Hello,

We make 500-size model helicopters and sell them, with spares, through a catalogue and hobby shops. We need our own mini RC servo for the cyclic controls. Each helicopter takes three, and we expect to need 3,000 servos a year. This is a premium item: quality comes before price, but it must still sell as a spare.

On 8.4 V it should turn 60° in 0.060 s without load, give 1.4 N m for a second or two, and hold 0.4 N m without a pause. On 6.0 V we need 1.0 N m at peak. It works 60° each way from centre and must never pass 100°, even if the electronics fail at full torque. It should resolve 0.1° or finer. Our horns have a 25-tooth, 5.9 mm splined socket 3 mm deep, an M3 screw, and link holes 11 to 20 mm from the shaft.

The frame closes round the servo in two halves and leaves an opening of 34 x 15.4 mm. Four mounting screws sit on 43 x 8 mm, in standard rubber grommets for 4.3 mm seats. Below the mounting face there is 23 mm of depth, with 10 mm free beyond one end of the opening for the lead. The shaft may stand 15 mm above that face. Mass with lead: 45 g at most.

Power and the usual servo pulse come from the receiver through a standard three-way plug at 2.54 mm pitch. The servo flies in air up to 35 °C, with vibration, dust and wet grass, but is never immersed. A dealer should be able to change worn gears with hand tools and no soldering.

We have a small shop for machining, printing and assembly. The usual subcontractors do castings, mouldings, pressings, sheet work, gears, heat treatment, plating and electronics, and we buy catalogue parts freely.

Regards

The designer's answer:

**1. What the swashplate asks**

At 1.4 N m a 20 mm horn pulls 70 N and an 11 mm horn 127 N. The four mounting screws share that 127 N, 32 N each. They lie 21.9 mm from the middle of their pattern. With the shaft 8.4 mm off that middle, the pull acts at most 19.4 mm from it, which adds 127 x 19.4 / (4 x 21.9) = 28 N. That is 60 N across a screw. The horn also sits some 11 mm above the mounting face, and this tilting adds about 127 x 11 / (2 x 8) = 87 N along a screw. Even M2 steel screws (2.07 mm², yield about 320 MPa) carry both, at 29 and 42 MPa. The hard part is fitting motor, gears and sensor into a body 15 mm wide.

60° in 0.060 s is 167 rpm. Stall lasts seconds and sets tooth and shaft strength; 0.4 N m lasts and sets heat and wear.

**2. A motor that fits across the body**

I choose a bought brushless motor, 12 mm in diameter and 12.8 long, standing upright. A brushed motor needs simpler electronics, but constant small corrections wear its brushes. Laid flat, the motor would need a bevel or crown stage.

The motor runs at 37,400 rpm on 8.4 V, which gives 2.14 mN m per ampere. At 5 A it gives 10.7 mN m. With a 201:1 reduction:

- Speed: 37,400 / 201 = 186 rpm, or 60° in 0.054 s. Rotor and gears weigh on the motor with about 4.3 g mm² of inertia, so with a winding of 1.24 ohm the start from rest adds 4.3 x 10⁻⁹ x 1.24 / 0.00214² = 0.001 s. A 34,000 rpm winding would take 0.059 s and the same start, and leave nothing for drag in the train.
- Peak: 0.0107 x 201 = 2.15 N m before losses, so 1.4 N m needs 65% efficiency. Four greased stages at an assumed 91% give 69%.
- Continuous: 1.37 A x 2.14 mN m x 201 x 0.69 = 0.41 N m.

**3. Four spur stages folded over the motor**

Three stages would need 5.9:1 each. A 10-tooth pinion of module 0.4 would then drive a wheel of about 23 mm, wider than the body. Four stages fit:

| Stage | Teeth | Module | Face, mm |
|---|---|---|---|
| Motor to first gear | 7:40 | 0.3 | 0.9 |
| First to second | 11:32 | 0.3 | 1.1 |
| Second to third | 9:34 | 0.3 | 2.0 |
| Third to output | 10:32 | 0.4 | 3.5 |

The first and third gears share a fixed 2 mm pin. Running the second gear loose round the output shaft would save an axis. But a pinion bored for that 4.7 mm shaft needs some 20 teeth, and its wheel would pass 22 mm. The second gear therefore gets its own axis, 0.55 mm from the motor's. A bridge in the deck carries its lower bush above the motor pinion, and its wheel is a bell that reaches down round the bridge.

**4. Teeth and shafts at stall**

The last mesh carries 1.4 / 0.00644 = 217 N, or 217 / (3.5 x 0.4) = 155 MPa of face times module. The third stage is loaded alike; the first sees about 33 MPa. So the first pinion and all later gears are case-hardened 16MnCr5, and the first wheel is 7075-T6, which cuts the inertia of a fast wheel. The motor pinion is brass.

Flank stress is estimated at up to 2,300 MPa at stall and 1,230 MPa at 0.4 N m. Stall is for seconds only, but even then case-hardened flanks take just 2,400 MPa or so (ISO 6336; 1,500 MPa without end). That 4% is within the estimate's error, so a full tooth calculation must come before release.

The second pinion's root is 2.37 mm. A 2.03 mm bore would leave a rim of 0.17 mm, so it is solid, with two 2 mm journals. The first and third pinions keep rims of 0.50 and 0.77 mm round the pin. At stall the pin bends at roughly 700 to 900 MPa if each mesh is taken as a point load, depending on where in its bushes it bears. Steel of 60 HRC yields only above some 1,500 MPa.

In the three compound gears, the pinion's teeth are turned down to a stub and pressed into a toothed hole in the wheel. Tips centre and grip; flanks act as keys. This needs no room for a separate key.

**5. An output that must end safely**

The output gear turns in two ball bearings, 6 x 10 x 2.5 above and 4 x 8 x 2 below, with centres 11.15 mm apart. A 2 mm hardened pin hangs from its wheel into a curved track in the deck and stops it at 90° each way. At a radius of 4.35 mm, stall puts 322 N on the pin. The aluminium face is about 1.2 x 2.05 mm, so it sees 130 MPa. If the electronics fail and no longer cap the current, the winding can draw 8.4 / 1.24 = 6.8 A. That gives 2.0 N m, 460 N on the pin and 187 MPa on the face, still below the 240 MPa or more at which 6061-T6 yields. The wall behind the face, only 1.3 mm thick in line with the pin where the first gear's well cuts in, must still be worked out. Those teeth beside the pin's hole never reach the mesh.

**6. Knowing the angle**

A 5 kΩ potentiometer sits under the output, keyed by a slit D shaft. Its 220° read at 12 bits give 0.054° a step. A magnet and angle chip would not wear, but the motor's magnet turns 15.4 mm away and could disturb it. Track wear stays open until the maker states its life.

**7. A case that is also the heat sink**

At 1.37 A the winding makes 1.37² x 1.24 = 2.3 W cold. Through a 1.5 mm nylon wall round the motor (about 420 mm², 0.3 W/m K) that alone costs some 28 K; through aluminium it costs almost nothing. The motor stands in heat paste in a 12.02 mm bore. Six grooves add surface and leave 0.89 mm of wall at the thinnest place beside it.

The case has three parts, all milled from 6061-T6; the upper two are anodised. Die casting would need several tools for 3,000 a year, and the pocket under the bridge cannot be drawn straight out. A side cutter reaches it from the open gear well.

Thin O-rings seal both seams, the shaft and the four screws. A moulded nitrile grommet seals the lead.

**8. Board and wires**

The board is 30.4 x 12.6 x 0.8 mm and lies under the motor, whose pins are soldered straight into it. A silicone pad spaces it from the can. Three coiled wires give slack to the potentiometer. An insulating film lies under the board. The lead has three cores and a plug rated 5 A peak, which is where the stall current is capped. Firmware, which must limit current by time and temperature, is separate work.

I do set its limit for heat. A cut-out at 80 °C would free the swashplate in flight, and the helicopter can hit someone. So from 80 °C under the motor the continuous limit of 1.37 A falls evenly, to half at 90 °C and no lower. Half the current makes a quarter of the heat, which puts the case some 12 K over the air instead of 48 K, so the drive need never be cut. The motor is ordered for 100 °C at its can and the board's parts for 105 °C.

**9. Making it at 3,000 a year**

- Output gear: metal injection moulded, because the spline is finer than our supplier's smallest hob, module 0.3. Seats and wheel are then cut true to each other, hardened and ground.
- Other gears: turned and hobbed; the wheels' hubs are broached.
- Bushes and pin seat: phosphor bronze, turned, with flanges that set depth and take thrust.
- Label and film: die cut. Motor pad: laser cut, as its holes are small.
- Bought: motor, potentiometer, bearings, pins, shim, screws, O-rings, lead and plug.

**10. Assembly and dealer service**

1. Press the gear pairs together and the pinion onto the motor; bond the stop pin. On the bench, draw the lead through the grommet, lay the pad on the motor, then solder motor, sensor wires and lead to the board.
2. Press bushes and pin seat into the case; fit the shaft ring, then the bearings.
3. Screw in the potentiometer from below, insert motor, board and grommet, and fit two motor screws from above.
4. Lower the greased first gear into its well, slide it 1.85 mm under the bridge and push in the centre pin.
5. Add the second gear, shim, output and third gear, greasing each.
6. Add the seam and screw rings, and close both covers with four M1.6 screws from below. Calibrate, then label.

For service, the four screws free the top case. The output and the three compound gears lift out in reverse order, and pliers pull the centre pin to free the first. No solder joint is touched. The motor pinion is pressed on its shaft, so it is changed with the whole drive: motor, board, sensor and lead come out as one.

**11. Check against the brief**

- 60° in 0.060 s: to be tested. The motor's free speed gives 0.054 s and the start from rest adds 0.001 s, so drag in the train may take 8% of the speed. More drag would need a still faster winding, for which the torque has little to spare.
- 1.4 N m on 8.4 V and 1.0 N m on 6.0 V: to be tested. The motor gives both if the train reaches 65%, against the 69% assumed. For how long isn't shown: 5 A heats the winding with 31 W, and its temperature after two seconds must be worked out from its copper mass.
- 0.4 N m continuous in 35 °C air: missed on the estimate, and to be tested. Cold, the winding's 2.3 W would put the case 40 K over the air, but at 75 °C copper resists a fifth more: 2.8 W, 48 K and so 83 °C, inside the current taper. The motor must make less heat for its torque, or the case shed more. In the taper the servo holds less, down to 0.2 N m at 90 °C.
- 60° each way: met. Never past 100°: not shown. The stops stand at 90° and their faces carry stall torque, even with the current uncapped, but the wall behind them must be worked out, and thickened if it yields; running into them at full speed is to be tested.
- 0.1° resolution: met in the reading, 0.054° a step, but not shown at the horn: some 0.5° of free play comes on top, and must shrink if 0.1° steps don't arrive.
- Horn: met. The spline has its full depth over 3.2 mm, below a 0.35 mm end chamfer, with an M3 thread.
- Opening: met, body 33.6 x 15 mm. Mounting pattern and seats: met, 4.3 mm seats on 43 x 8 mm.
- Depth below the mounting face: met, 20.6 mm. Shaft above it: met, 13.1 mm.
- Lead space: met. The grommet ends 2.3 mm beyond the opening, which leaves 7.7 mm for the lead to bend.
- 45 g: met, 40.5 g.
- Supply and plug: met, though stall takes all of the plug's 5 A peak. Response to the pulse: to be tested with firmware.
- Dust, wet grass and vibration: to be tested.
- Gear change: met for the output and the three compound gears; missed for the motor pinion, which is changed only with the whole drive. Question to the buyer: may that drive be sold, ready soldered and calibrated, as the spare?
- Premium price: not costed; it must be before release.

Weak spots, all open until tests on samples pass:

- With an 11 mm horn at stall, horn and gear loads can add to about 300 N on the upper bearing or 180 N on the lower, beyond their static ratings of about 220 and 140 N. Rating over load is 0.73 and 0.78, where handbooks allow 0.5 for a slow bearing that may run a little rough; the play this leaves must be tested. A lower bearing 9 mm across would narrow the stop's face from 1.2 to 0.7 mm.
- Free play is estimated at 0.5°, and 0.15° more under load; it must be measured.
- The wall outside each seam ring is only 0.42 mm, and 0.27 mm at its lead-in.

To do next; all five hold up the release:

1. Lower the heat at 0.4 N m, then try the current taper hot.
2. Work out the wall behind the stops, then run the output into both at full speed. Stall it on an 11 mm horn, both ways, then measure the bearings' play.
3. Measure the train's drag and free play, time the 60° and confirm the winding.
4. Ask about the drive spare.
5. Calculate the teeth in full and the winding's temperature after two seconds at stall, get the track life from the potentiometer's maker, and cost the servo.

design.py (build123d, millimetres) builds the pieces and their assembly, and ends with product, the parts list, where each made piece names the folder of its shop programs. Its other words: bodies: what moves as one, the first standing still; joins: how the copies of a body hold; joints: a tree, each at 0 in the pose drawn; stops: copies that meet at the end of a range; couples: gears, screws, belts and cables; cables: drawn only; order: each copy with the way it comes from, and how far; show: about six seconds of the product at work; in_place: wound, tied or threaded where it sits; yearly: how many are made in a year; spec: the ratings, loads, sizes and flows of such a product; drives: what moves each axis. Part 1 of 2:

FILE: design.py
"""Mini brushless servo: one splined output, four spur stages, a three-part aluminium case."""

import math
from collections import namedtuple

from build123d import *


# Case. Its three parts share one datum: the middle of the underside. Spline and lead are at +y.
WIDTH, LENGTH, HEIGHT = 15, 33.6, 29.5
CORNER_R = 1
COVER_Z, SEAM_Z, EAR_Z, EAR_TOP_Z, TOP_Z = 1.2, 17.7, 20.6, 23, 27.8
EAR_SPAN, EAR_R = 49, 1.8
MOUNT_PITCH, MOUNT_D, THROAT = (8, 43), 4.3, 2.6  # mini servo mounting slots, 43 x 8
PROW_Y, SHOULDER_Y, SHOULDER_R, PROW_R = (-16.7, 17.3), (-15.6, 16.2), (1.4, 1.8), 3  # V-shaped ends under the bevel: motor end, spline end
ROOT_R, BEVEL, FACET_Y, PROW_LEAN = 0.5, 0.9, -14.5, 10
FIN_Z, FIN_PITCH, FINS, GROOVE_H = 3.5, 2.15, 6, 1.1
GROOVE_DEPTH, FLUTE_DEPTH, FLUTE_R = 0.2, 0.6, 4  # the grooves' depths
FLUTE_RUN = (5, 23)  # straight length of the deep cuts: ends, flanks
RELIEF_Z, RELIEF_R = 0.5, 1.6

# Trim on the top face
TRIM_Z, TONGUE_Z, TRIM_R = 28.3, 29.1, 0.5
TRIM = [(0, 14.8), (5.9, 13.9), (6, 1), (4.6, -12.4), (0, -13.2)]
COLLAR_D, COLLAR_EDGE, NOTCH_D, NOTCHES = 12, 0.4, 1.6, 6
TONGUE = [(2.3, 3.4), (1.4, -1.6), (0, -2.2)]
WINDOW, WINDOW_R = [(1.25, 2), (0.95, -1.3), (0, -1.8)], 0.55
GILL_X, GILL_Y, GILL_PITCH, GILL_ANGLE, GILL_W, GILL_DEPTH = 4.7, 1.6, 1.65, 20, 1, 0.2
GILL_RUNS = (1.9, 2.2, 2.5)
LABEL, LABEL_R, LABEL_T, LABEL_GAP = [(0, -4.2), (5.2, -2.2), (4.2, -11.3), (0, -12.1)], 0.7, 0.15, 0.25

# Sealed room, lips and screws
ROOM_W, ROOM_L, LIP_PLAY, LIP_T, LIP_H = 13.4, 31.2, 0.02, 0.6, 1.6
CORD, REBATE_W, REBATE_H, REBATE_EDGE = 0.5, 0.38, 0.65, 0.15
SCREW_PITCH, SCREW_D, SCREW_P, SCREW_L, SCREW_HOLE = (11.6, 30.2), 1.6, 0.35, 20, 1.8
SCREW_HEAD_D, SCREW_HEAD_H, SCREW_RECESS, SCREW_THREAD_L = 3, 0.5, 0.4, 6
SCREW_TAP_Z, SCREW_DRILL_Z = 21.3, 22.2
SCREW_RING, SCREW_RING_SEAT = (1.5, 0.4), (2.5, 0.33)  # bore and cord; diameter and depth
LEAD_IN, HALF_LEAD_IN, GAP = 0.3, 0.15, 0.1  # where walls are thin, each of the two parts has half of the lead-in

# Gear train, 201 : 1
Gear = namedtuple("Gear", "module teeth shift tip_d thinned")  # thinned: what each tooth gives to the backlash
MOTOR_PINION, WHEEL_1 = Gear(0.3, 7, 0.65, 2.95, 0.01), Gear(0.3, 40, -0.96, 12, 0.03)  # hobs start at module 0.3
PINION_1, WHEEL_2 = Gear(0.3, 11, 0.8, 4.25, 0.01), Gear(0.3, 32, -0.96, 9.65, 0.02)
PINION_2, WHEEL_3 = Gear(0.3, 9, 0.7, 3.6, 0.01), Gear(0.3, 34, -0.86, 10.3, 0.01)
PINION_3, WHEEL_4 = Gear(0.4, 10, 0.7, 5.25, 0.008), Gear(0.4, 32, -0.57, 13.2, 0.008)
GEAR_STEEL, PRESSURE_ANGLE = "case-hardening steel 16MnCr5", 20
GREASE = "0.3 g of PAO lithium grease with MoS2, NLGI 1"
OUTPUT_Y, CENTRES = 8.4, (6.95, 6.4, 8.45)  # from the centre pin to the motor, the second gear and the output
CENTRE_Y = OUTPUT_Y - CENTRES[2]
MOTOR_Y, SECOND_Y = CENTRE_Y - CENTRES[0], CENTRE_Y - CENTRES[1]
FACE_1, FACE_2, FACE_3, FACE_4 = 0.9, 1.1, 2, 3.5
PINION_L, JOURNAL_D, JOURNAL_L = (2.3, 4, 5.8), 2, 1.8  # journals 2 h6
STUB_D, STUB_PRESS, STUB_PLAY = (3.7, 3.1, 4.5), 0.015, 0.01  # the pinions' teeth, turned down, are pressed into their wheels: tight over the tips, clear on the flanks
BELL_D, BELL_BORE, CROWN_T = 7.1, 5.7, 1.6
PIN_D, PIN_SEAT, GEAR_BORE, PIN_END, CENTRE_PIN_L = 2.01, 2.02, 2.03, 0.2, 12.5  # 2 p6; the bores close by about 0.01 when pinions and bushes are pressed in
REAM_STOCK, REAM_ROOM = 0.2, 0.5
SHIM_D, SHIM_BORE, SHIM_T, END_FLOAT = 3, 2.05, 0.2, 0.15  # the shim is picked from 0.1, 0.2 and 0.3 to leave this float
BUSH_D, BUSH_L, BUSH_PRESS, BUSH_FLANGE_D, BUSH_FLANGE_T = 3, 1.8, 0.02, 4, 0.3  # the flange sets the bush's depth and takes the gear's thrust

# Deck and roof
FLOOR_Z, DECK_Z, UNDERCUT_H, BRIDGE_D, BRIDGE_Z = 16.7, 17.9, 1.5, 5.4, 21
PINION_ROOM_D, PINION_ROOM_Z = 3.3, 18.4
WELL_Y, BOSS_BORE = 1.8, 8.3  # the first wheel is lowered at WELL_Y and slid under the bridge
LIP_Z, DECK_W, ROOM_END = SEAM_Z + LIP_H, ROOM_W - 2 * LIP_T, (ROOM_L - ROOM_W) / 2
SEAT_L = BUSH_L - BUSH_FLANGE_T
CENTRE_PIN_Z = FLOOR_Z - SEAT_L - REAM_ROOM
GEAR_1_Z = FLOOR_Z + BUSH_FLANGE_T
GEAR_2_Z = BRIDGE_Z + BUSH_FLANGE_T
GEAR_3_Z = GEAR_1_Z + PINION_L[0] + SHIM_T
WHEEL_2_Z, WHEEL_4_Z = 18.15, 19.55
STUB_L = (FACE_1, CROWN_T, FACE_3 + GAP)  # the third stub stands proud, so that it meets the bush while its wheel is clear of the upper bearing
WHEEL_3_Z = GEAR_3_Z + PINION_L[2] - STUB_L[2]
BUSH_Z = GEAR_3_Z + PINION_L[2] + END_FLOAT
STEP_Z, ROOF_Z, GEAR_ROOM_W = 23.4, BUSH_Z + BUSH_FLANGE_T, 10.6

# Output
SPLINE_TEETH, SPLINE_D, SPLINE_ROOT_D, SPLINE_LAND = 25, 5.9, 5.3, 0.1  # 25T servo spline, 5.9 mm
SPLINE_Z, RUN_OUT_L, SPLINE_TOP_Z, SPLINE_EDGE, SHAFT_HOLE = 29.2, 1.1, 33.7, 0.35, 6.1
HORN_SCREW_D, HORN_SCREW_P, HORN_THREAD_L, HORN_DRILL_L, HORN_SINK_D = 3, 0.5, 5, 10, 3.5  # M3 horn screw
UPPER_BEARING, LOWER_BEARING, UPPER_BEARING_Z, LOWER_BEARING_Z = (6, 10, 2.5), (4, 8, 2), 25.5, 14.6  # MR106 and MR84
BEARING_EDGE, BEARING_PLAY, BEARING_PRESS, OUTPUT_FLOAT = 0.12, 0.01, 0.01, 0.05
HUB_D, SPIGOT_D = 6.4, 4.7
SHAFT_RING, GLAND_D, GLAND_L = (6, 0.8), 7.4, 1  # the ring stands in the top case, squeezed 12 %, and the ground shaft turns in it
GLAND_Z = UPPER_BEARING_Z + UPPER_BEARING[2]
COMMANDED = 60  # each way from centre
# The sensor's D shaft enters one way only. It is slit and tight across its flat alone, so that it grips without play and slides under about 5 N
KEY_D, KEY_FLAT, KEY_L, KEY_SLIT, KEY_PRESS, SOCKET_L = 2.2, 0.5, 2, 0.3, 0.04, 2.4
STOP_D, STOP_L, STOP_R, BOND_PLAY, TRACK_W, TRAVEL = 2, 6, 4.35, 0.03, 2.2, 90  # the pin hangs under the wheel, where the smaller bearing leaves it a face to meet

# Motor, sensor and board
MOTOR_VOLTS, MOTOR_OHMS, MOTOR_RPM, STALL_A = 8.4, 1.24, 37400, 5
MOTOR_D, MOTOR_L, MOTOR_BOSS_D, MOTOR_BOSS_L, MOTOR_Z, MOTOR_PLAY = 12, 12.8, 5, 1.7, 16, 0.02
MOTOR_SHAFT_D, MOTOR_SHAFT_L, MOTOR_PINION_L, MOTOR_PINION_BORE = 1, 2, 1.5, 0.95  # the shaft's size is over its knurl
MOTOR_SCREW_X, MOTOR_SCREW_Z, MOTOR_SCREW_L, MOTOR_TAP_L, HEAD_ROOM_D = 4.4, 16.5, 4, 2.5, 3.3
ROTOR_D, ROTOR_Z, AIR_GAP, SHAFT_FLOAT, UNIT_PLAY = 5, (-11, -2.5), 0.2, 0.05, 0.03
PHASE_PINS = [(k * 3.4, 3.4) for k in (-1, 0, 1)]
HALL_PINS = [(k * 1.27, -4) for k in range(-2, 3)]
PHASE_PIN_D, HALL_PIN_D, TERMINAL_L, TERMINAL_PLAY = 0.6, 0.4, 1.8, 0.2
PAN_SCREW_L, PAN_HEAD = 4, (3.2, 1.3, 0.8)  # diameter, height, recess
POT_W, POT_R, POT_H, POT_Z, POT_PLAY, POT_PILOT_D, POT_SHAFT_D = 9, 2, 3.6, 9.8, 0.1, 6.5, 2.5
POT_LUG, POT_LUG_T, POT_TAP_L, POT_DRILL_L = (3, -6), 1.6, 3.1, 3.9
POT_TAG_X, POT_TAG_PITCH, POT_TAG_L, POT_TAG_T = -3.6, 1.5, 1, 0.3
POT_TAGS = [(POT_TAG_X, k * POT_TAG_PITCH) for k in (-2, -1, 0)]
WIPER_D, WIPER_Z, WIPER_FLOAT, PILOT_H = 7, (1, 2.5), 0.1, 1  # the wiper floats further than the output, whose bearings take all thrust
WALL, BAY_Y, BAY_R = 0.7, 0.3, 2.2
PAD_T, BOARD_T, BOARD_GAP, BOARD_FLOAT, TRAY_Z, FILM_T = 0.3, 0.8, 0.4, 0.15, 0.6, 0.1
REST_Y, BOARD_GRIP = 11, 0.2  # the board hangs on the motor; beyond REST_Y the grommet presses it onto the cover's lip
LEAD_PADS, LEAD_HOLE = [(k * 1.8, 9.5) for k in (-1, 0, 1)], 0.8
POT_PADS, POT_HOLE = [(-4.9, OUTPUT_Y + y) for _, y in POT_TAGS], 0.6
MOTOR_SEAT_Z = MOTOR_Z - MOTOR_BOSS_L
BOARD_Z = MOTOR_Z - MOTOR_L - PAD_T - BOARD_T
LEDGE_Z = BOARD_Z + BOARD_T + BOARD_FLOAT
BAY_Z, POCKET_Z = POT_Z + POT_LUG_T, POT_Z + POT_H + POT_PLAY
POT_SCREW_AT = (POT_LUG[0], OUTPUT_Y + POT_LUG[1])
MOTOR_SCREWS = [(k * MOTOR_SCREW_X, MOTOR_Y) for k in (-1, 1)]

# Lead
CORE_D, LEAD_Z = 1.3, 4.75
POT_WIRE_D, POT_WIRE_R, POT_LOOP_X = 0.7, 2.1, 2  # a coil of slack lets the board lie beside the case while the sensor is screwed in or out
SLOT_W, SLOT_Z, FLANGE_W, FLANGE_T, NOSE_L, NOSE = 6, 6.75, 7.6, 0.9, 1.6, (5.7, 3.1)  # grommet
SQUEEZE, GROMMET_EDGE, GRIP_D, GRIP_WEB = 0.4, 0.6, 1.1, 0.4  # the grommet is squeezed so much from each side of its slot, and is this tight on the cores
PLUG, PLUG_PITCH, PLUG_KEY = (7.8, 14, 2.7), 2.54, 0.5  # JR servo plug
PLUG_SOCKET, PLUG_ENTRY, PLUG_WINDOW, PLUG_LATCH = (1, 12, 1), (1.8, 4, 1.8), (1.6, 1.2, 1), (1.6, 6, 0.3)
PLUG_WINDOW_Y, PLUG_LATCH_Y = -1, 2
PLUG_AT, PLUG_LEAN = (-28.9, 35.9, 3.8), 42
TIE_AT, TIE_TURN, TIE_W, TIE_T = (-31, 51, 2.5), 20, 2.2, 0.5
TIE_TAILS = [((-12.3, 11.3, 0.4), (0, 0, 1)), ((-8.2, -20.2, 8), (0.1, 0, 1))]  # end, and the way the band stands
# The lead from the grommet through its hank: place of the middle core, and the ribbon's lean from upright
HANK = [(0, 19.5, LEAD_Z, -90), (-0.8, 24.3, 4.6, -80), (-5.1, 28.8, 4, -62), (-10, 33.5, 3.5, -52), (-16.8, 40.1, 3.2, -45), (-23.3, 46.3, 3.2, -40), (-26.8, 49.5, 2.8, -20),
        (-29.2, 51.7, 2.5, 0), (-30.4, 56.5, 2.8, 30), (-31.6, 62.7, 2.9, 52), (-33.5, 66.7, 2.6, 42), (-37, 67.5, 2.3, 20), (-39.8, 65.3, 2.1, 0), (-40.5, 61.2, 1.9, -15),
        (-38.2, 57.3, 1.9, -20), (-34.5, 53.8, 2.1, -10), (-32.8, 50.3, 2.5, 0), (-31.4, 45, 2.1, -20), (-30.6, 38, 2, -32), (-30.3, 31.6, 2, -32), (-28.2, 27.9, 3.7, 0),
        (-25.7, 31.4, 5.4, 32), (-25.7, 38, 5.4, 32), (-27.2, 45, 4.3, 22), (-30.4, 51.2, 2.5, 0), (-31.5, 56.3, 2.2, 30), (-32.3, 62.4, 1.9, 52), (-34, 65.9, 1.8, 42),
        (-36.7, 66.3, 1.9, 20), (-38.7, 64.6, 2.1, 0), (-39.2, 61.5, 2.3, -15), (-37.3, 58, 2.3, -20), (-33.5, 54.5, 2.3, -10), (-31.6, 50.8, 2.5, 0), (-29.7, 46.5, 3.2, -25)]

SIZE = 60  # of cutting tools that reach past everything
UP = (Align.CENTER, Align.CENTER, Align.MIN)


def level(z):
    return Plane.XY.offset(z)


def both_sides(half):
    """The corners of an outline that is symmetric about x = 0."""
    return half + [(-x, y) for x, y in reversed(half) if x]


def case_plan(grow=0.0):
    with BuildSketch() as plan:
        RectangleRounded(WIDTH + 2 * grow, LENGTH + 2 * grow, CORNER_R + grow)
    return plan.sketch


def room_plan(grow=0.0):
    """The sealed room, which passes inside the four screws."""
    with BuildSketch() as plan:
        SlotOverall(ROOM_L + 2 * grow, ROOM_W + 2 * grow, rotation=90)
    return plan.sketch


def slot_plan(y0, y1, width):
    with BuildSketch() as plan:
        with Locations((0, (y0 + y1) / 2)):
            SlotCenterToCenter(abs(y1 - y0), width, rotation=90)
    return plan.sketch


def ear_plan(slots=True):
    with BuildSketch() as plan:
        RectangleRounded(WIDTH, EAR_SPAN, EAR_R)
        if slots:
            with GridLocations(*MOUNT_PITCH, 2, 2):
                Circle(MOUNT_D / 2, mode=Mode.SUBTRACT)
            with GridLocations(MOUNT_PITCH[0], EAR_SPAN, 2, 2):
                Rectangle(THROAT, EAR_SPAN - MOUNT_PITCH[1], mode=Mode.SUBTRACT)
    return plan.sketch


def round_off(plan, corners):
    """Rounds the corners of a symmetric sketch: (x, y, radius), both sides alike."""
    for x, y, radius in corners:
        fillet([v for v in plan.vertices() if math.hypot(abs(v.X) - x, v.Y - y) < 0.01], radius)


def crown_plan():
    """The top case at the foot of its bevel."""
    corners = [(0, PROW_Y[1], PROW_R), (WIDTH / 2, SHOULDER_Y[1], SHOULDER_R[1]), (WIDTH / 2, SHOULDER_Y[0], SHOULDER_R[0]), (0, PROW_Y[0], PROW_R)]
    with BuildSketch() as plan:
        Polygon(*both_sides([c[:2] for c in corners])[::-1], align=None)
        round_off(plan, corners)
    return plan.sketch


def prow_spread(z):
    """How far the leaning ends stand outside that outline at a height."""
    return (TOP_Z - BEVEL - z) * math.tan(math.radians(PROW_LEAN))


def top_plan(grow=0.0):
    """The top face inside its bevel; the motor end is cut straight, which widens the bevel to a facet."""
    inset, slope = BEVEL - grow, (PROW_Y[1] - SHOULDER_Y[1]) / (WIDTH / 2)
    prow, half = PROW_Y[1] - inset * math.hypot(1, slope), WIDTH / 2 - inset
    corners = [(0, prow, PROW_R - inset), (half, prow - slope * half, SHOULDER_R[1] - inset), (half, FACET_Y - grow, SHOULDER_R[0] - inset)]
    with BuildSketch() as plan:
        Polygon(*both_sides([c[:2] for c in corners])[::-1], align=None)
        round_off(plan, corners)
    return plan.sketch


def trim_plan():
    with BuildSketch() as plan:
        with BuildLine():
            Line(*TRIM[:2])
            ThreePointArc(*TRIM[1:4])
            Line(*TRIM[3:])
            mirror(about=Plane.YZ)
        make_face()
        round_off(plan, [(*TRIM[1], TRIM_R), (*TRIM[3], TRIM_R)])
    return plan.sketch


def tongue_plan():
    with BuildSketch() as plan:
        Polygon(*both_sides(TONGUE)[::-1], align=None)
    return plan.sketch


def window_plan():
    with BuildSketch() as plan:
        Polygon(*both_sides(WINDOW)[::-1], align=None)
        fillet(plan.vertices(), WINDOW_R)
    return plan.sketch


def label_plan(grow=0.0):
    back, shoulder, corner, front = LABEL
    flip = lambda p: (-p[0], p[1])
    with BuildSketch() as plan:
        with BuildLine():
            ThreePointArc(shoulder, back, flip(shoulder))
            Polyline(flip(shoulder), flip(corner), front, corner, shoulder)
        make_face()
        fillet(plan.vertices(), LABEL_R)
        if grow:
            offset(amount=grow)
    return plan.sketch


def notch_places():
    return [(COLLAR_D / 2 * math.cos(a), OUTPUT_Y + COLLAR_D / 2 * math.sin(a)) for a in (2 * math.pi * k / NOTCHES for k in range(NOTCHES))]


def gill_lines():
    """Both ends of each gill's centre line."""
    across, along = math.cos(math.radians(GILL_ANGLE)), math.sin(math.radians(GILL_ANGLE))
    return [((side * GILL_X, GILL_Y - k * GILL_PITCH), (side * (GILL_X - run * across), GILL_Y - k * GILL_PITCH - run * along)) for side in (-1, 1) for k, run in enumerate(GILL_RUNS)]


def screw_places():
    return [(i * SCREW_PITCH[0] / 2, j * SCREW_PITCH[1] / 2) for i, j in ((-1, -1), (1, -1), (1, 1), (-1, 1))]


def track_end():
    """The angle from +y to the centre of the stop track's round end, which the pin meets at the end of its travel."""
    return TRAVEL - math.degrees((TRACK_W - STOP_D) / 2 / STOP_R)


def track_plan():
    with BuildSketch() as plan:
        SlotArc(Edge.make_circle(STOP_R, Plane((0, OUTPUT_Y, 0)), 90 - track_end(), 90 + track_end()), TRACK_W)
    return plan.sketch


def bay_plan():
    """The room for sensor, board parts and wires."""
    with BuildSketch() as plan:
        add(room_plan(-WALL))
        split(bisect_by=Plane.XZ.offset(-BAY_Y), keep=Keep.BOTTOM)
        fillet(plan.vertices().group_by(Axis.Y)[0], BAY_R)
    return plan.sketch


def pot_plan(grow=0.0):
    with BuildSketch() as plan:
        RectangleRounded(POT_W + 2 * grow, POT_W + 2 * grow, POT_R + grow)
    return plan.sketch


def flutes(fin):
    """Both ends of the cutter's path for each deep cut of one groove; the grommet takes the place of two."""
    x, y = WIDTH / 2 - FLUTE_DEPTH + FLUTE_R, LENGTH / 2 - FLUTE_DEPTH + FLUTE_R
    end, flank = FLUTE_RUN[0] / 2, FLUTE_RUN[1] / 2
    paths = [((-x, -flank), (-x, flank)), ((-end, y), (end, y)), ((x, flank), (x, -flank)), ((end, -y), (-end, -y))]
    return [p for p in paths if p[0][1] != y or FIN_Z + fin * FIN_PITCH > SLOT_Z]


def polar(radius, angle):
    return (radius * math.cos(angle), radius * math.sin(angle))


def root_d(gear):
    return gear.module * (gear.teeth - 2.5 + 2 * gear.shift)


def flank(gear, tip_d, play=0.0):
    """Radius and half angle of a tooth from root to tip: an involute, and below its base circle the flare that the hob's corner leaves."""
    pressure, pitch_r, root_r = math.radians(PRESSURE_ANGLE), gear.module * gear.teeth / 2, root_d(gear) / 2
    base_r = pitch_r * math.cos(pressure)
    involute = lambda a: math.tan(a) - a
    half = (math.pi / 2 + 2 * gear.shift * math.tan(pressure) - gear.thinned / gear.module) / gear.teeth + involute(pressure)
    corner = gear.module * (math.pi / 4 - 1.25 * math.tan(pressure))
    flare = lambda r: math.pi / gear.teeth - math.acos(root_r / r) + (math.sqrt(r**2 - root_r**2) - corner) / pitch_r
    low = max(base_r, root_r)
    points = [(r, flare(r)) for r in (root_r, (3 * root_r + low) / 4) if low > root_r]
    first, last = (math.sqrt((r / base_r) ** 2 - 1) for r in (low, tip_d / 2))
    steps = 4 if gear.shift > 0 else 2  # a pinion's flank takes two arcs
    points += [(base_r * math.hypot(1, roll), half - involute(math.atan(roll))) for roll in (first + (last - first) * k / steps for k in range(steps + 1))]
    return [(r, a + play / 2 / r) for r, a in points]


def gear_plan(gear, tip_d=None, play=0.0):
    """Spur teeth, the first on +x; with play on their thickness, the hole that takes them."""
    side, pitch = flank(gear, tip_d or gear.tip_d, play), 2 * math.pi / gear.teeth
    edges = []
    for at in (k * pitch for k in range(gear.teeth)):
        rising, falling = ([polar(r, at + way * a) for r, a in side] for way in (-1, 1))
        edges += [Edge.make_three_point_arc(*points[k:k + 3]) for points in (rising, falling) for k in range(0, len(side) - 2, 2)]
        edges.append(Edge.make_three_point_arc(rising[-1], polar(side[-1][0], at), falling[-1]))
        edges.append(Edge.make_three_point_arc(falling[0], polar(side[0][0], at + pitch / 2), polar(side[0][0], at + pitch - side[0][1])))
    return Face(Wire(edges))


def ring(outer_d, bore, height):
    with BuildPart() as part:
        Cylinder(outer_d / 2, height, align=UP)
        Cylinder(bore / 2, height, align=UP, mode=Mode.SUBTRACT)
    return part.part


def bore(x, y, d, z0, z1, lead_in=0.0):
    """Cuts a round hole from its mouth at z0 to z1."""
    with Locations(Plane((x, y, z0), z_dir=(0, 0, z1 - z0))):
        Cylinder(d / 2, abs(z1 - z0), align=UP, mode=Mode.SUBTRACT)
        if lead_in:
            Cone(d / 2 + lead_in, d / 2, lead_in, align=UP, mode=Mode.SUBTRACT)


def block(plan, z0, z1):
    """A plan as a solid between two heights."""
    with BuildPart() as part:
        with BuildSketch(level(z0)):
            add(plan)
        extrude(amount=z1 - z0, dir=(0, 0, 1))
    return part.part


def rebate(z):
    """The room for a case ring above a seam, with its lead-in."""
    with BuildPart() as room:
        add(block(room_plan(REBATE_W), z, z + REBATE_H))
        loft([level(z) * room_plan(REBATE_W + REBATE_EDGE).face(), level(z + REBATE_EDGE) * room_plan(REBATE_W).face()], ruled=True)
    return room.part


def bush_seat(y, z, way):
    """Cuts a reamed seat, and the room beyond it for the reamer's lead."""
    bore(0, y, BUSH_D, z, z + way * SEAT_L, HALF_LEAD_IN)
    bore(0, y, BUSH_D - REAM_STOCK, z, z + way * (SEAT_L + REAM_ROOM))


def make_top_case():
    drop = TOP_Z - EAR_TOP_Z - 2 * ROOT_R
    with BuildPart() as bevel:
        add(block(top_plan(drop), EAR_Z, TOP_Z - drop))
        loft([level(TOP_Z - drop) * top_plan(drop).face(), level(TOP_Z) * top_plan().face()], ruled=True)
    with BuildPart() as crown:
        with BuildSketch(level(EAR_Z)):
            add(crown_plan())
            offset(amount=prow_spread(EAR_Z))
        extrude(amount=TOP_Z - EAR_Z, dir=(0, 0, 1), taper=PROW_LEAN)
        add(bevel.part, mode=Mode.INTERSECT)
        with Locations((0, 0, EAR_Z)):
            Box(SIZE, SIZE, EAR_TOP_Z - EAR_Z, align=UP)
        fillet(crown.faces().filter_by(Plane.XY).sort_by(Axis.Z)[1].inner_wires()[0].edges(), ROOT_R)
        add(block(ear_plan(), EAR_Z, TOP_Z), mode=Mode.INTERSECT)
    with BuildPart() as collar:
        with Locations((0, OUTPUT_Y, TOP_Z)):
            Cylinder(COLLAR_D / 2, HEIGHT - TOP_Z, align=UP)
        fillet(collar.edges().sort_by(Axis.Z)[-1], COLLAR_EDGE)
    with BuildPart() as case:
        add(block(case_plan(), SEAM_Z, EAR_Z))
        add(crown.part)
        # Trim
        add(block(trim_plan(), TOP_Z, TRIM_Z))
        add(block(tongue_plan(), TRIM_Z, TONGUE_Z))
        add(collar.part)
        for x, y in notch_places():
            bore(x, y, NOTCH_D, HEIGHT, TRIM_Z)
        add(block(window_plan(), TRIM_Z, TONGUE_Z), mode=Mode.SUBTRACT)
        add(block(label_plan(), TRIM_Z - LABEL_T, TRIM_Z), mode=Mode.SUBTRACT)
        with BuildSketch(level(TRIM_Z)):
            for a, b in gill_lines():
                SlotArc(Edge.make_line(a, b), GILL_W)
        extrude(amount=-GILL_DEPTH, dir=(0, 0, 1), mode=Mode.SUBTRACT)
        # Seal rebate and gear room
        add(rebate(SEAM_Z), mode=Mode.SUBTRACT)
        add(block(room_plan(), SEAM_Z, STEP_Z), mode=Mode.SUBTRACT)
        add(block(slot_plan(CENTRE_Y, -ROOM_END, GEAR_ROOM_W), STEP_Z, ROOF_Z), mode=Mode.SUBTRACT)
        # Seats for bearing, shaft ring and bushes, and the screws' threads
        bore(0, OUTPUT_Y, UPPER_BEARING[1] - BEARING_PRESS, STEP_Z, GLAND_Z, LEAD_IN)
        bore(0, OUTPUT_Y, GLAND_D, GLAND_Z, GLAND_Z + GLAND_L, LEAD_IN)
        bore(0, OUTPUT_Y, SHAFT_HOLE, GLAND_Z, HEIGHT)
        for y in (CENTRE_Y, SECOND_Y):
            bush_seat(y, ROOF_Z, 1)
        for x, y in screw_places():
            bore(x, y, SCREW_D, SEAM_Z, SCREW_TAP_Z)
            bore(x, y, SCREW_D - SCREW_P, SEAM_Z, SCREW_DRILL_Z)
    return case.part


def deck_seats():
    """Place and mouth of the seats for the two lower bushes."""
    return [(CENTRE_Y, FLOOR_Z), (SECOND_Y, BRIDGE_Z)]


def make_middle_case():
    with BuildPart() as case:
        add(block(case_plan(), COVER_Z, SEAM_Z))
        # Cooling grooves: shallow all round, deep between the screws
        for fin in range(FINS):
            with BuildSketch(level(FIN_Z + fin * FIN_PITCH)):
                Rectangle(SIZE, SIZE)
                add(case_plan(-GROOVE_DEPTH), mode=Mode.SUBTRACT)
                for a, b in flutes(fin):
                    SlotArc(Edge.make_line(a, b), 2 * FLUTE_R)
            extrude(amount=GROOVE_H, dir=(0, 0, 1), mode=Mode.SUBTRACT)
        # Lip, deck, the bridge that carries the second gear over the motor pinion, and the output's boss with its stop track
        add(block(room_plan(-LIP_PLAY), SEAM_Z, LIP_Z))
        chamfer(case.faces().sort_by(Axis.Z)[-1].edges(), LEAD_IN)
        add(block(slot_plan(-ROOM_END, WELL_Y, DECK_W), DECK_Z, LIP_Z), mode=Mode.SUBTRACT)
        with Locations((0, SECOND_Y, DECK_Z)):
            Cylinder(BRIDGE_D / 2, BRIDGE_Z - DECK_Z, align=UP)
        add(block(slot_plan(CENTRE_Y, WELL_Y, DECK_W), FLOOR_Z, FLOOR_Z + UNDERCUT_H), mode=Mode.SUBTRACT)
        bore(0, WELL_Y, DECK_W, BRIDGE_Z, FLOOR_Z)
        bore(0, OUTPUT_Y, BOSS_BORE, LIP_Z, FLOOR_Z)
        add(block(track_plan(), FLOOR_Z, LIP_Z), mode=Mode.SUBTRACT)
        for y, z in deck_seats():
            bush_seat(y, z, -1)
        bore(0, OUTPUT_Y, LOWER_BEARING[1], FLOOR_Z, LOWER_BEARING_Z, HALF_LEAD_IN)
        for x, y in MOTOR_SCREWS:
            bore(x, y, HEAD_ROOM_D, DECK_Z, MOTOR_SCREW_Z)
            bore(x, y, SCREW_HOLE, MOTOR_SCREW_Z, MOTOR_SEAT_Z)
        # From below: seal rebate, board recess, motor bore, sensor bay and grommet slot
        add(rebate(COVER_Z), mode=Mode.SUBTRACT)
        add(block(room_plan(), COVER_Z, LEDGE_Z), mode=Mode.SUBTRACT)
        bore(0, MOTOR_Y, MOTOR_D + MOTOR_PLAY, LEDGE_Z, MOTOR_SEAT_Z, LEAD_IN)
        bore(0, MOTOR_Y, MOTOR_BOSS_D + 2 * GAP, MOTOR_SEAT_Z, MOTOR_Z + GAP)
        bore(0, MOTOR_Y, PINION_ROOM_D, MOTOR_Z, PINION_ROOM_Z)
        add(block(bay_plan(), LEDGE_Z, BAY_Z), mode=Mode.SUBTRACT)
        add(block(Pos(0, OUTPUT_Y) * pot_plan(POT_PLAY), BAY_Z, POCKET_Z), mode=Mode.SUBTRACT)
        bore(0, OUTPUT_Y, POT_PILOT_D, POCKET_Z, FLOOR_Z, LEAD_IN)
        bore(*POT_SCREW_AT, SCREW_D, BAY_Z, BAY_Z + POT_TAP_L)
        bore(*POT_SCREW_AT, SCREW_D - SCREW_P, BAY_Z, BAY_Z + POT_DRILL_L)
        with Locations((0, LENGTH / 2, COVER_Z)):
            Box(SLOT_W, 2 * SLOT_W, SLOT_Z - COVER_Z, align=UP, mode=Mode.SUBTRACT)
        for x, y in screw_places():
            bore(x, y, SCREW_HOLE, COVER_Z, SEAM_Z)
    return case.part


def make_bottom_cover():
    with BuildPart() as cover:
        add(block(case_plan(), 0, COVER_Z))
        with BuildSketch():
            with GridLocations(SCREW_PITCH[0] + 2 * RELIEF_R, SCREW_PITCH[1] + 2 * RELIEF_R, 2, 2):
                RectangleRounded(4 * RELIEF_R, 4 * RELIEF_R, RELIEF_R)
        extrude(amount=RELIEF_Z, mode=Mode.SUBTRACT)
        # Lip, which carries the board at the lead's end only, and the tray for its parts
        add(block(room_plan(-LIP_PLAY), COVER_Z, BOARD_Z))
        chamfer(cover.faces().sort_by(Axis.Z)[-1].edges(), LEAD_IN)
        with Locations((0, REST_Y - SIZE / 2, BOARD_Z - BOARD_FLOAT)):
            Box(SIZE, SIZE, BOARD_FLOAT, align=UP, mode=Mode.SUBTRACT)
        add(block(room_plan(-WALL), TRAY_Z, BOARD_Z), mode=Mode.SUBTRACT)
        for x, y in screw_places():
            bore(x, y, SCREW_HOLE, RELIEF_Z, COVER_Z)
            bore(x, y, SCREW_RING_SEAT[0], RELIEF_Z, RELIEF_Z + SCREW_RING_SEAT[1])
    return cover.part


def make_label():
    return block(label_plan(-LABEL_GAP), 0, LABEL_T)


def make_insulator():
    return block(room_plan(-WALL - LABEL_GAP), 0, FILM_T)


def motor_holes():
    """Place and diameter of the holes for the motor's pins, about its axis: phases, Hall sensors."""
    return [[(x, y, d + TERMINAL_PLAY) for x, y in places] for places, d in ((PHASE_PINS, PHASE_PIN_D), (HALL_PINS, HALL_PIN_D))]


def make_motor_pad():
    """Spaces and insulates the board from the motor's can, and leads the motor's heat to the thermistor."""
    with BuildPart() as pad:
        Cylinder(MOTOR_D / 2 - GAP, PAD_T, align=UP)
        for x, y, d in sum(motor_holes(), []):
            bore(x, y, d, 0, PAD_T)
    return pad.part


def output_steps():
    """Diameter and upper end of each step of the output gear, from its lower end."""
    steps = [(LOWER_BEARING[0], LOWER_BEARING_Z + LOWER_BEARING[2]), (SPIGOT_D, WHEEL_4_Z), (WHEEL_4.tip_d, WHEEL_4_Z + FACE_4), (HUB_D, UPPER_BEARING_Z - OUTPUT_FLOAT),
             (UPPER_BEARING[0], SPLINE_Z), (SPLINE_D, SPLINE_TOP_Z)]
    return [(d, z - LOWER_BEARING_Z) for d, z in steps]


def key_plan(press=0.0, grow=0.0):
    with BuildSketch() as plan:
        Circle(KEY_D / 2 + grow)
        split(bisect_by=Plane.YZ.offset(KEY_FLAT - press + grow), keep=Keep.BOTTOM)
    return plan.sketch


def spline_plan():
    """V teeth with a narrow land at crest and root."""
    pitch, crest, root = 2 * math.pi / SPLINE_TEETH, SPLINE_LAND / SPLINE_D, SPLINE_LAND / SPLINE_ROOT_D
    tooth = [(SPLINE_ROOT_D, root - pitch / 2), (SPLINE_D, -crest), (SPLINE_D, crest), (SPLINE_ROOT_D, pitch / 2 - root)]
    with BuildSketch() as plan:
        Polygon(*[polar(d / 2, k * pitch + a) for k in range(SPLINE_TEETH) for d, a in tooth], align=None)
    return plan.sketch


def add_run_out(z):
    """The spline's grooves run out on a taper, which leads bearing and ring onto the shaft."""
    with Locations((0, 0, z)):
        Cone(UPPER_BEARING[0] / 2, SPLINE_ROOT_D / 2 - SPLINE_LAND / 2, RUN_OUT_L, align=UP)


def cut_socket():
    """Cuts the socket for the sensor's shaft, from z = 0."""
    add(block(key_plan(KEY_PRESS), 0, SOCKET_L), mode=Mode.SUBTRACT)
    loft([key_plan(KEY_PRESS, LEAD_IN).face(), level(LEAD_IN) * key_plan(KEY_PRESS).face()], ruled=True, mode=Mode.SUBTRACT)


def make_output_gear():
    journal, spigot, wheel, hub, seat, spline = output_steps()
    top = spline[1]
    with BuildPart() as splined:
        add(block(spline_plan(), seat[1], top))
        with Locations((0, 0, seat[1])):
            Cone(SPLINE_D / 2 - SPLINE_EDGE + top - seat[1], SPLINE_D / 2 - SPLINE_EDGE, top - seat[1], align=UP, mode=Mode.INTERSECT)
        add_run_out(seat[1])
    with BuildPart() as gear:
        for (d, z1), z0 in ((journal, 0), (spigot, journal[1]), (hub, wheel[1]), (seat, hub[1])):
            with Locations((0, 0, z0)):
                Cylinder(d / 2, z1 - z0, align=UP)
        chamfer(gear.edges().filter_by(GeomType.CIRCLE).sort_by(Axis.Z)[0], LEAD_IN)
        add(block(gear_plan(WHEEL_4), spigot[1], wheel[1]))
        add(splined.part)
        bore(0, 0, HORN_SCREW_D, top, top - HORN_THREAD_L, (HORN_SINK_D - HORN_SCREW_D) / 2)
        bore(0, 0, HORN_SCREW_D - HORN_SCREW_P, top, top - HORN_DRILL_L)
        bore(STOP_R, 0, STOP_D + BOND_PLAY, spigot[1], wheel[1], HALF_LEAD_IN)
        cut_socket()
    return gear.part


def stub_pinion(gear, length, stub_d, stub_l):
    """A pinion's teeth, with its stub at z = 0."""
    with BuildPart() as part:
        add(block(gear_plan(gear, stub_d), 0, stub_l))
        Cone(stub_d / 2 - LEAD_IN, stub_d / 2 - LEAD_IN + stub_l, stub_l, align=UP, mode=Mode.INTERSECT)
        add(block(gear_plan(gear), stub_l, length))
    return part.part


def bored_pinion(gear, length, stub_d, stub_l):
    """It runs on the centre pin."""
    with BuildPart() as part:
        add(stub_pinion(gear, length, stub_d, stub_l))
        bore(0, 0, GEAR_BORE, length, 0, HALF_LEAD_IN)
    return part.part


def hub_bore(hub):
    """The drilled hole clears the stub's roots."""
    return round(root_d(hub) + GAP, 1)


def cut_hub(hub, stub_d, z0, z1):
    """Cuts the toothed hole that grips and centres a stub by its tips; the flanks key it."""
    add(block(gear_plan(hub, stub_d - STUB_PRESS, STUB_PLAY), z0, z1), mode=Mode.SUBTRACT)
    bore(0, 0, hub_bore(hub), z0, z1)


def flat_wheel(gear, face, hub, stub_d):
    with BuildPart() as part:
        add(block(gear_plan(gear), 0, face))
        cut_hub(hub, stub_d, 0, face)
    return part.part


def make_first_pinion():
    return bored_pinion(PINION_1, PINION_L[0], STUB_D[0], STUB_L[0])


def make_second_pinion():
    """Too small for a bore, it is cut on its own shaft, whose ground journals turn in two bushes."""
    with BuildPart() as part:
        add(dowel(JOURNAL_D, PINION_L[1] + 2 * JOURNAL_L).moved(Pos(0, 0, -JOURNAL_L)))
        add(stub_pinion(PINION_2, PINION_L[1], STUB_D[1], STUB_L[1]))
    return part.part


def make_third_pinion():
    return bored_pinion(PINION_3, PINION_L[2], STUB_D[2], STUB_L[2])


def make_first_wheel():
    return flat_wheel(WHEEL_1, FACE_1, PINION_1, STUB_D[0])


def make_second_wheel():
    """A bell that reaches down over the bridge."""
    hollow = GEAR_2_Z - WHEEL_2_Z
    with BuildPart() as part:
        add(block(gear_plan(WHEEL_2), 0, FACE_2))
        Cylinder(BELL_D / 2, hollow + CROWN_T, align=UP)
        bore(0, 0, BELL_BORE, 0, hollow)
        cut_hub(PINION_2, STUB_D[1], hollow, hollow + CROWN_T)
    return part.part


def make_third_wheel():
    return flat_wheel(WHEEL_3, FACE_3, PINION_3, STUB_D[2])


def make_motor_pinion():
    with BuildPart() as part:
        add(block(gear_plan(MOTOR_PINION), 0, MOTOR_PINION_L))
        bore(0, 0, MOTOR_PINION_BORE, 0, MOTOR_PINION_L)
    return part.part


def flanged_bush(bore_d):
    """The thrust face at z = 0."""
    with BuildPart() as bush:
        Cylinder((BUSH_D + BUSH_PRESS) / 2, BUSH_L, align=UP)
        chamfer(bush.edges().sort_by(Axis.Z)[-1], HALF_LEAD_IN)
        Cylinder(BUSH_FLANGE_D / 2, BUSH_FLANGE_T, align=UP)
        bore(0, 0, bore_d, 0, BUSH_L, HALF_LEAD_IN)
    return bush.part


def make_bush():
    return flanged_bush(GEAR_BORE)


def make_pin_seat():
    """Pressed into the deck, it closes to a push fit on the centre pin, which pulls out to free the first gear."""
    return flanged_bush(PIN_SEAT)


def lead_plan():
    """The grommet's passage, tight on the three cores and the webs between them."""
    with BuildSketch() as plan:
        Rectangle(2 * CORE_D, GRIP_WEB)
        with GridLocations(CORE_D, 0, 3, 1):
            Circle(GRIP_D / 2)
    return plan.sketch


def make_grommet():
    end, low, sole, top = LENGTH / 2, COVER_Z - SQUEEZE, BOARD_Z + BOARD_T - BOARD_GRIP, SLOT_Z + SQUEEZE
    with BuildPart() as inner:
        add(block(room_plan(-WALL), sole, top))
        with Locations((0, end, sole)):
            Box(FLANGE_W, 2 * SLOT_W, top - sole, align=UP, mode=Mode.INTERSECT)
    with BuildPart() as grommet:
        with Locations((0, end - SLOT_W / 2, low)):
            Box(SLOT_W + 2 * SQUEEZE, SLOT_W, top - low, align=UP)
        chamfer(grommet.edges().filter_by(Axis.Y).group_by(Axis.Z)[-1], GROMMET_EDGE)
        add(block(room_plan(REBATE_W), low, COVER_Z + REBATE_H), mode=Mode.SUBTRACT)
        add(block(room_plan(), low, sole), mode=Mode.SUBTRACT)
        add(inner.part)
        add(block(room_plan(-WALL - FLANGE_T), low, top), mode=Mode.SUBTRACT)
        with Locations((0, end + FLANGE_T / 2, low)):
            Box(FLANGE_W, FLANGE_T, top - low, align=UP)
        outlet = Plane((0, end + FLANGE_T, LEAD_Z), x_dir=(1, 0, 0), z_dir=(0, 1, 0))
        with BuildSketch(outlet):
            SlotOverall(*NOSE)
        extrude(amount=NOSE_L)
        with BuildSketch(outlet):
            add(lead_plan())
        extrude(amount=SLOT_W, both=True, mode=Mode.SUBTRACT)
    return grommet.part


def board_terminals():
    """Place and diameter of the plated holes: motor phases, Hall sensors, lead, potentiometer."""
    phases, halls = ([(x, MOTOR_Y + y, d) for x, y, d in row] for row in motor_holes())
    return phases, halls, [(x, y, LEAD_HOLE) for x, y in LEAD_PADS], [(x, y, POT_HOLE) for x, y in POT_PADS]


def make_board():
    with BuildPart() as board:
        add(block(room_plan(-BOARD_GAP), 0, BOARD_T))
        for x, y, d in sum(board_terminals(), []):
            bore(x, y, d, 0, BOARD_T)
    return board.part


# Bought parts, to their sizes


def make_motor_stator():
    """The face of its boss at z = 0."""
    with BuildPart() as motor:
        with Locations((0, 0, -MOTOR_L)):
            Cylinder(MOTOR_D / 2, MOTOR_L - MOTOR_BOSS_L, align=UP)
        chamfer(motor.edges().sort_by(Axis.Z)[-1], LEAD_IN)
        with Locations((0, 0, -MOTOR_BOSS_L)):
            Cylinder(MOTOR_BOSS_D / 2, MOTOR_BOSS_L, align=UP)
        for places, d in ((PHASE_PINS, PHASE_PIN_D), (HALL_PINS, HALL_PIN_D)):
            with Locations([(x, y, -MOTOR_L - TERMINAL_L) for x, y in places]):
                Cylinder(d / 2, TERMINAL_L, align=UP)
        for x, _ in MOTOR_SCREWS:
            bore(x, 0, SCREW_D, -MOTOR_BOSS_L, -MOTOR_BOSS_L - MOTOR_TAP_L)
        bore(0, 0, MOTOR_SHAFT_D + UNIT_PLAY, 0, -MOTOR_L)
        bore(0, 0, ROTOR_D + 2 * AIR_GAP, ROTOR_Z[1] + SHAFT_FLOAT, ROTOR_Z[0] - SHAFT_FLOAT)
    return motor.part


def make_motor_rotor():
    with BuildPart() as rotor:
        with Locations((0, 0, AIR_GAP - MOTOR_L)):
            Cylinder(MOTOR_SHAFT_D / 2, MOTOR_L - AIR_GAP + MOTOR_SHAFT_L, align=UP)
        with Locations((0, 0, ROTOR_Z[0])):
            Cylinder(ROTOR_D / 2, ROTOR_Z[1] - ROTOR_Z[0], align=UP)
    return rotor.part


def make_pot_body():
    """Back face at z = 0."""
    with BuildPart() as pot:
        add(block(pot_plan(), 0, POT_H))
        chamfer(pot.faces().sort_by(Axis.Z)[-1].edges(), LEAD_IN)
        Cylinder((POT_PILOT_D - UNIT_PLAY) / 2, POT_H + PILOT_H, align=UP)
        with BuildSketch():
            RectangleRounded(POT_W, PAN_HEAD[0] / 2 - POT_LUG[1], PAN_HEAD[0] / 2, align=(Align.CENTER, Align.MAX))
        extrude(amount=POT_LUG_T)
        with Locations([(x, y, -POT_TAG_L) for x, y in POT_TAGS]):
            Box(POT_TAG_T, POT_WIRE_D, POT_TAG_L, align=UP)
        bore(*POT_LUG, SCREW_HOLE, 0, POT_LUG_T)
        bore(0, 0, POT_SHAFT_D + UNIT_PLAY, POT_H + PILOT_H, WIPER_Z[0])
        bore(0, 0, WIPER_D + GAP, WIPER_Z[1] + WIPER_FLOAT, WIPER_Z[0] - WIPER_FLOAT)
    return pot.part


def make_pot_shaft():
    key_z = LOWER_BEARING_Z - POT_Z - GAP
    with BuildPart() as shaft:
        with Locations((0, 0, WIPER_Z[0])):
            Cylinder(WIPER_D / 2, WIPER_Z[1] - WIPER_Z[0], align=UP)
            Cylinder(POT_SHAFT_D / 2, key_z - WIPER_Z[0], align=UP)
        add(block(key_plan(), key_z, key_z + KEY_L))
        chamfer(shaft.faces().sort_by(Axis.Z)[-1].edges(), LEAD_IN)
        with Locations(((KEY_FLAT - KEY_D / 2) / 2, 0, key_z - LEAD_IN)):
            Box(KEY_SLIT, POT_W, SIZE, align=UP, mode=Mode.SUBTRACT)
    return shaft.part


def bearing_ring(size, outer):
    bore_d, outer_d, width = size
    split_d = bore_d + 0.3 * (outer_d - bore_d)
    with BuildPart() as part:
        add(ring(outer_d, split_d + BEARING_PLAY, width) if outer else ring(split_d, bore_d, width))
        chamfer(part.edges().filter_by(GeomType.CIRCLE).group_by(SortBy.RADIUS)[-1 if outer else 0], BEARING_EDGE)
    return part.part


def make_upper_outer_ring():
    return bearing_ring(UPPER_BEARING, True)


def make_upper_inner_ring():
    return bearing_ring(UPPER_BEARING, False)


def make_lower_outer_ring():
    return bearing_ring(LOWER_BEARING, True)


def make_lower_inner_ring():
    return bearing_ring(LOWER_BEARING, False)


def dowel(d, length):
    with BuildPart() as pin:
        Cylinder(d / 2, length, align=UP)
        chamfer(pin.edges().filter_by(GeomType.CIRCLE), PIN_END, PIN_END / 3, reference=pin.faces().filter_by(GeomType.CYLINDER)[0])
    return pin.part


def make_centre_pin():
    return dowel(PIN_D, CENTRE_PIN_L)


def make_stop_pin():
    return dowel(STOP_D, STOP_L)


def make_shim():
    return ring(SHIM_D, SHIM_BORE, SHIM_T)


def o_ring(bore_d, cord):
    with BuildPart() as seal:
        Torus((bore_d + cord) / 2, cord / 2)
    return seal.part


def make_shaft_ring():
    return o_ring(*SHAFT_RING)


def make_screw_ring():
    return o_ring(*SCREW_RING)


def make_case_ring():
    """An O-ring as it lies stretched round a lip."""
    grow = (REBATE_W - LIP_PLAY) / 2
    with BuildPart() as seal:
        path = room_plan(grow).wire()
        with BuildSketch(Plane(path @ 0, z_dir=path % 0)):
            Circle(CORD / 2)
        sweep(path=path)
    return seal.part


def screw(length, head_d, head_h, recess):
    with BuildPart() as part:
        Cylinder(head_d / 2, head_h, align=UP)
        fillet(part.edges().sort_by(Axis.Z)[-1], head_h / 2)
        with Locations((0, 0, -length)):
            Cylinder(SCREW_D / 2, length, align=UP)
        chamfer(part.edges().sort_by(Axis.Z)[0], SCREW_P / 2)
        with BuildSketch(level(head_h)):
            for turn in (0, 90):
                Rectangle(SCREW_D, SCREW_P, rotation=turn)
        extrude(amount=-recess, mode=Mode.SUBTRACT)
    return part.part


def make_case_screw():
    return screw(SCREW_L, SCREW_HEAD_D, SCREW_HEAD_H, SCREW_RECESS)


def make_pot_screw():
    return screw(PAN_SCREW_L, *PAN_HEAD)


def make_motor_screw():
    return screw(MOTOR_SCREW_L, SCREW_HEAD_D, SCREW_HEAD_H, SCREW_RECESS)

def make_plug():
    """The mouth faces -y, the latch windows +z."""
    _, length, thick = PLUG
    with BuildPart() as plug:
        Box(*PLUG)
        chamfer(plug.edges().filter_by(Axis.Y).group_by(Axis.Z)[0], PLUG_KEY)
        for size, y, z in ((PLUG_SOCKET, -length / 2, 0), (PLUG_ENTRY, length / 2, 0), (PLUG_WINDOW, PLUG_WINDOW_Y, thick / 2), (PLUG_LATCH, PLUG_LATCH_Y, thick / 2)):
            with Locations((0, y, z)), GridLocations(PLUG_PITCH, 0, 3, 1):
                Box(*size, mode=Mode.SUBTRACT)
    return plug.part


def make_tie():
    """A twist tie round four layers of the lead, which run along y."""
    wide, high = 4 * CORE_D + 0.2, 3 * CORE_D + 0.1
    knot = Vector(-wide / 2 - 1.2, -0.6, 0.9)
    with BuildPart() as tie:
        with BuildSketch(Plane.XZ):
            RectangleRounded(wide + 2 * TIE_T, high + 2 * TIE_T, CORE_D / 2 + TIE_T)
            RectangleRounded(wide, high, CORE_D / 2, mode=Mode.SUBTRACT)
        extrude(amount=TIE_W / 2, both=True)
        with BuildSketch(Plane((-wide / 2 - TIE_T / 2, 0, knot.Z), z_dir=(-1, 0, 0))):
            Ellipse(0.9, 0.7)
        with BuildSketch(Plane(knot + (-0.4, -0.4, 0), x_dir=(0, 0.7, 0.7), z_dir=(-1, 0, 0))):
            Ellipse(1.2, 0.8)
        loft()
        for end, across in TIE_TAILS:
            way = Vector(end) - knot
            with BuildSketch(Plane(knot, x_dir=way.cross(Vector(across)).cross(way), z_dir=way)):
                SlotOverall(TIE_W, TIE_T)
            extrude(amount=way.length)
    return tie.part


def lead_core(k):
    """One core, from its hole in the board to its contact in the plug."""
    plug = Pos(PLUG_AT) * Rot(0, 90 - PLUG_LEAN, 0)
    spots = [Vector(p[:3]) for p in HANK] + [Vector(PLUG_AT) + (0, PLUG[1] / 2, 0)]
    through = [["case", [*LEAD_PADS[k + 1], BOARD_Z + BOARD_T], [0, 0.7, 0.7]], ["case", [k * CORE_D, ROOM_L / 2 - 2, LEAD_Z], [0, 1, 0]]]
    for i, (*_, lean) in enumerate(HANK):
        way = ((spots[i + 1] - spots[i]).normalized() + (spots[i] - spots[i - 1]).normalized()).normalized() if i else Vector(0, 1, 0)
        left = Vector(0, 0, 1).cross(way).normalized()
        across = way.cross(left) * math.cos(math.radians(lean)) + left * math.sin(math.radians(lean))
        through.append(["case", list(spots[i] + across * k * CORE_D), list(way)])
    return through + [["case", list((plug * Pos(-k * PLUG_PITCH, PLUG[1] / 2 - 1, 0)).position), [0, -1, 0]]]


def pot_wire(tag, pad):
    """From a tag of the potentiometer, round one and a half turns of slack, to the board."""
    y, low = pad[1], BOARD_Z + BOARD_T + POT_WIRE_R
    through = [([tag[0] + POT_TAG_T / 2, y, low + 2 * POT_WIRE_R], [1, 0, 0])]
    for quarter in range(7):
        up, out = polar(1, quarter * math.pi / 2)
        through.append(([POT_LOOP_X + POT_WIRE_R * out, y - quarter * POT_TAG_PITCH / 8, low + POT_WIRE_R * (1 + up)], [up, 0, -out]))
    through += [([pad[0] + POT_WIRE_R, y, low], [-1, 0, 0]), ([pad[0], y, low - POT_WIRE_R], BELOW)]
    return [["case", place, way] for place, way in through]


def meshed(turn, gear, other, toward):
    """How far a gear stands turned to mesh with one that is turned so far; toward: the way from that one to it."""
    return (toward + 180 + (180 - gear.teeth * (turn - toward)) / other.teeth) % (360 / other.teeth)


OUTPUT_TURN = 90
TURN_3 = meshed(OUTPUT_TURN, WHEEL_4, PINION_3, -90)
TURN_2 = meshed(TURN_3, WHEEL_3, PINION_2, -90)
TURN_1 = meshed(TURN_2, WHEEL_2, PINION_1, 90)
MOTOR_TURN = meshed(TURN_1, WHEEL_1, MOTOR_PINION, -90)
FLIP = Rot(180, 0, 0)

if __name__ == "__main__":
    bush, motor_screw, case_ring, case_screw, screw_ring = make_bush(), make_motor_screw(), make_case_ring(), make_case_screw(), make_screw_ring()
    assembly = Compound(children=[
        Pos(0, 0, 0) * make_middle_case(),  # Middle case-1
        Pos(0, 0, 0) * make_top_case(),  # Top case-1
        Pos(0, 0, 0) * make_bottom_cover(),  # Bottom cover-1
        Pos(0, 0, TRIM_Z - LABEL_T) * make_label(),  # Label-1
        Pos(0, OUTPUT_Y, LOWER_BEARING_Z) * Rot(0, 0, OUTPUT_TURN) * make_output_gear(),  # Output gear-1
        Pos(0, OUTPUT_Y + STOP_R, WHEEL_4_Z + FACE_4 - STOP_L) * make_stop_pin(),  # Stop pin-1
        Pos(0, CENTRE_Y, GEAR_3_Z + PINION_L[2]) * Rot(0, 0, TURN_3) * FLIP * make_third_pinion(),  # Third pinion-1
        Pos(0, CENTRE_Y, WHEEL_3_Z) * Rot(0, 0, TURN_3) * make_third_wheel(),  # Third wheel-1
        Pos(0, SECOND_Y, GEAR_2_Z) * Rot(0, 0, TURN_2) * make_second_pinion(),  # Second pinion-1
        Pos(0, SECOND_Y, WHEEL_2_Z) * Rot(0, 0, TURN_2) * make_second_wheel(),  # Second wheel-1
        Pos(0, CENTRE_Y, GEAR_1_Z) * Rot(0, 0, TURN_1) * make_first_pinion(),  # First pinion-1
        Pos(0, CENTRE_Y, GEAR_1_Z) * Rot(0, 0, TURN_1) * make_first_wheel(),  # First wheel-1
        Pos(0, MOTOR_Y, MOTOR_Z + MOTOR_SHAFT_L - MOTOR_PINION_L) * Rot(0, 0, MOTOR_TURN) * make_motor_pinion(),  # Motor pinion-1
        Pos(0, CENTRE_Y, CENTRE_PIN_Z) * make_centre_pin(),  # Centre pin-1
        Pos(0, CENTRE_Y, GEAR_1_Z) * FLIP * make_pin_seat(),  # Pin seat-1
        Pos(0, CENTRE_Y, GEAR_3_Z - SHIM_T) * make_shim(),  # Shim-1
        *[place * bush for place in (Pos(0, CENTRE_Y, BUSH_Z), Pos(0, SECOND_Y, BUSH_Z), Pos(0, SECOND_Y, GEAR_2_Z) * FLIP)],  # Bush
        Pos(0, OUTPUT_Y, UPPER_BEARING_Z) * make_upper_outer_ring(),  # Upper bearing outer-1
        Pos(0, OUTPUT_Y, UPPER_BEARING_Z) * make_upper_inner_ring(),  # Upper bearing inner-1
        Pos(0, OUTPUT_Y, LOWER_BEARING_Z) * make_lower_outer_ring(),  # Lower bearing outer-1
        Pos(0, OUTPUT_Y, LOWER_BEARING_Z) * make_lower_inner_ring(),  # Lower bearing inner-1
        Pos(0, MOTOR_Y, MOTOR_Z) * make_motor_stator(),  # Motor stator-1
        Pos(0, MOTOR_Y, MOTOR_Z) * make_motor_rotor(),  # Motor rotor-1
        *[Pos(x, y, MOTOR_SCREW_Z) * motor_screw for x, y in MOTOR_SCREWS],  # Motor screw
        Pos(0, MOTOR_Y, BOARD_Z + BOARD_T) * make_motor_pad(),  # Motor pad-1
        Pos(0, OUTPUT_Y, POT_Z) * make_pot_body(),  # Potentiometer-1
        Pos(0, OUTPUT_Y, POT_Z) * Rot(0, 0, OUTPUT_TURN) * make_pot_shaft(),  # Potentiometer shaft-1
        Pos(*POT_SCREW_AT, POT_Z) * FLIP * make_pot_screw(),  # Sensor screw-1
        Pos(0, 0, BOARD_Z) * make_board(),  # Board-1
        Pos(0, 0, TRAY_Z) * make_insulator(),  # Insulator-1
        Pos(0, 0, 0) * make_grommet(),  # Grommet-1
        *[Pos(0, 0, z + REBATE_H / 2) * case_ring for z in (SEAM_Z, COVER_Z)],  # Case ring
        Pos(0, OUTPUT_Y, GLAND_Z + GLAND_L - SHAFT_RING[1] / 2) * make_shaft_ring(),  # Shaft ring-1
        *[Pos(x, y, RELIEF_Z + SCREW_RING_SEAT[1] / 2) * screw_ring for x, y in screw_places()],  # Screw ring
        *[Pos(x, y, RELIEF_Z) * FLIP * case_screw for x, y in screw_places()],  # Case screw
        Pos(PLUG_AT) * Rot(0, 90 - PLUG_LEAN, 0) * make_plug(),  # Plug-1
        Pos(TIE_AT) * Rot(0, 0, TIE_TURN) * make_tie(),  # Twist tie-1
    ])
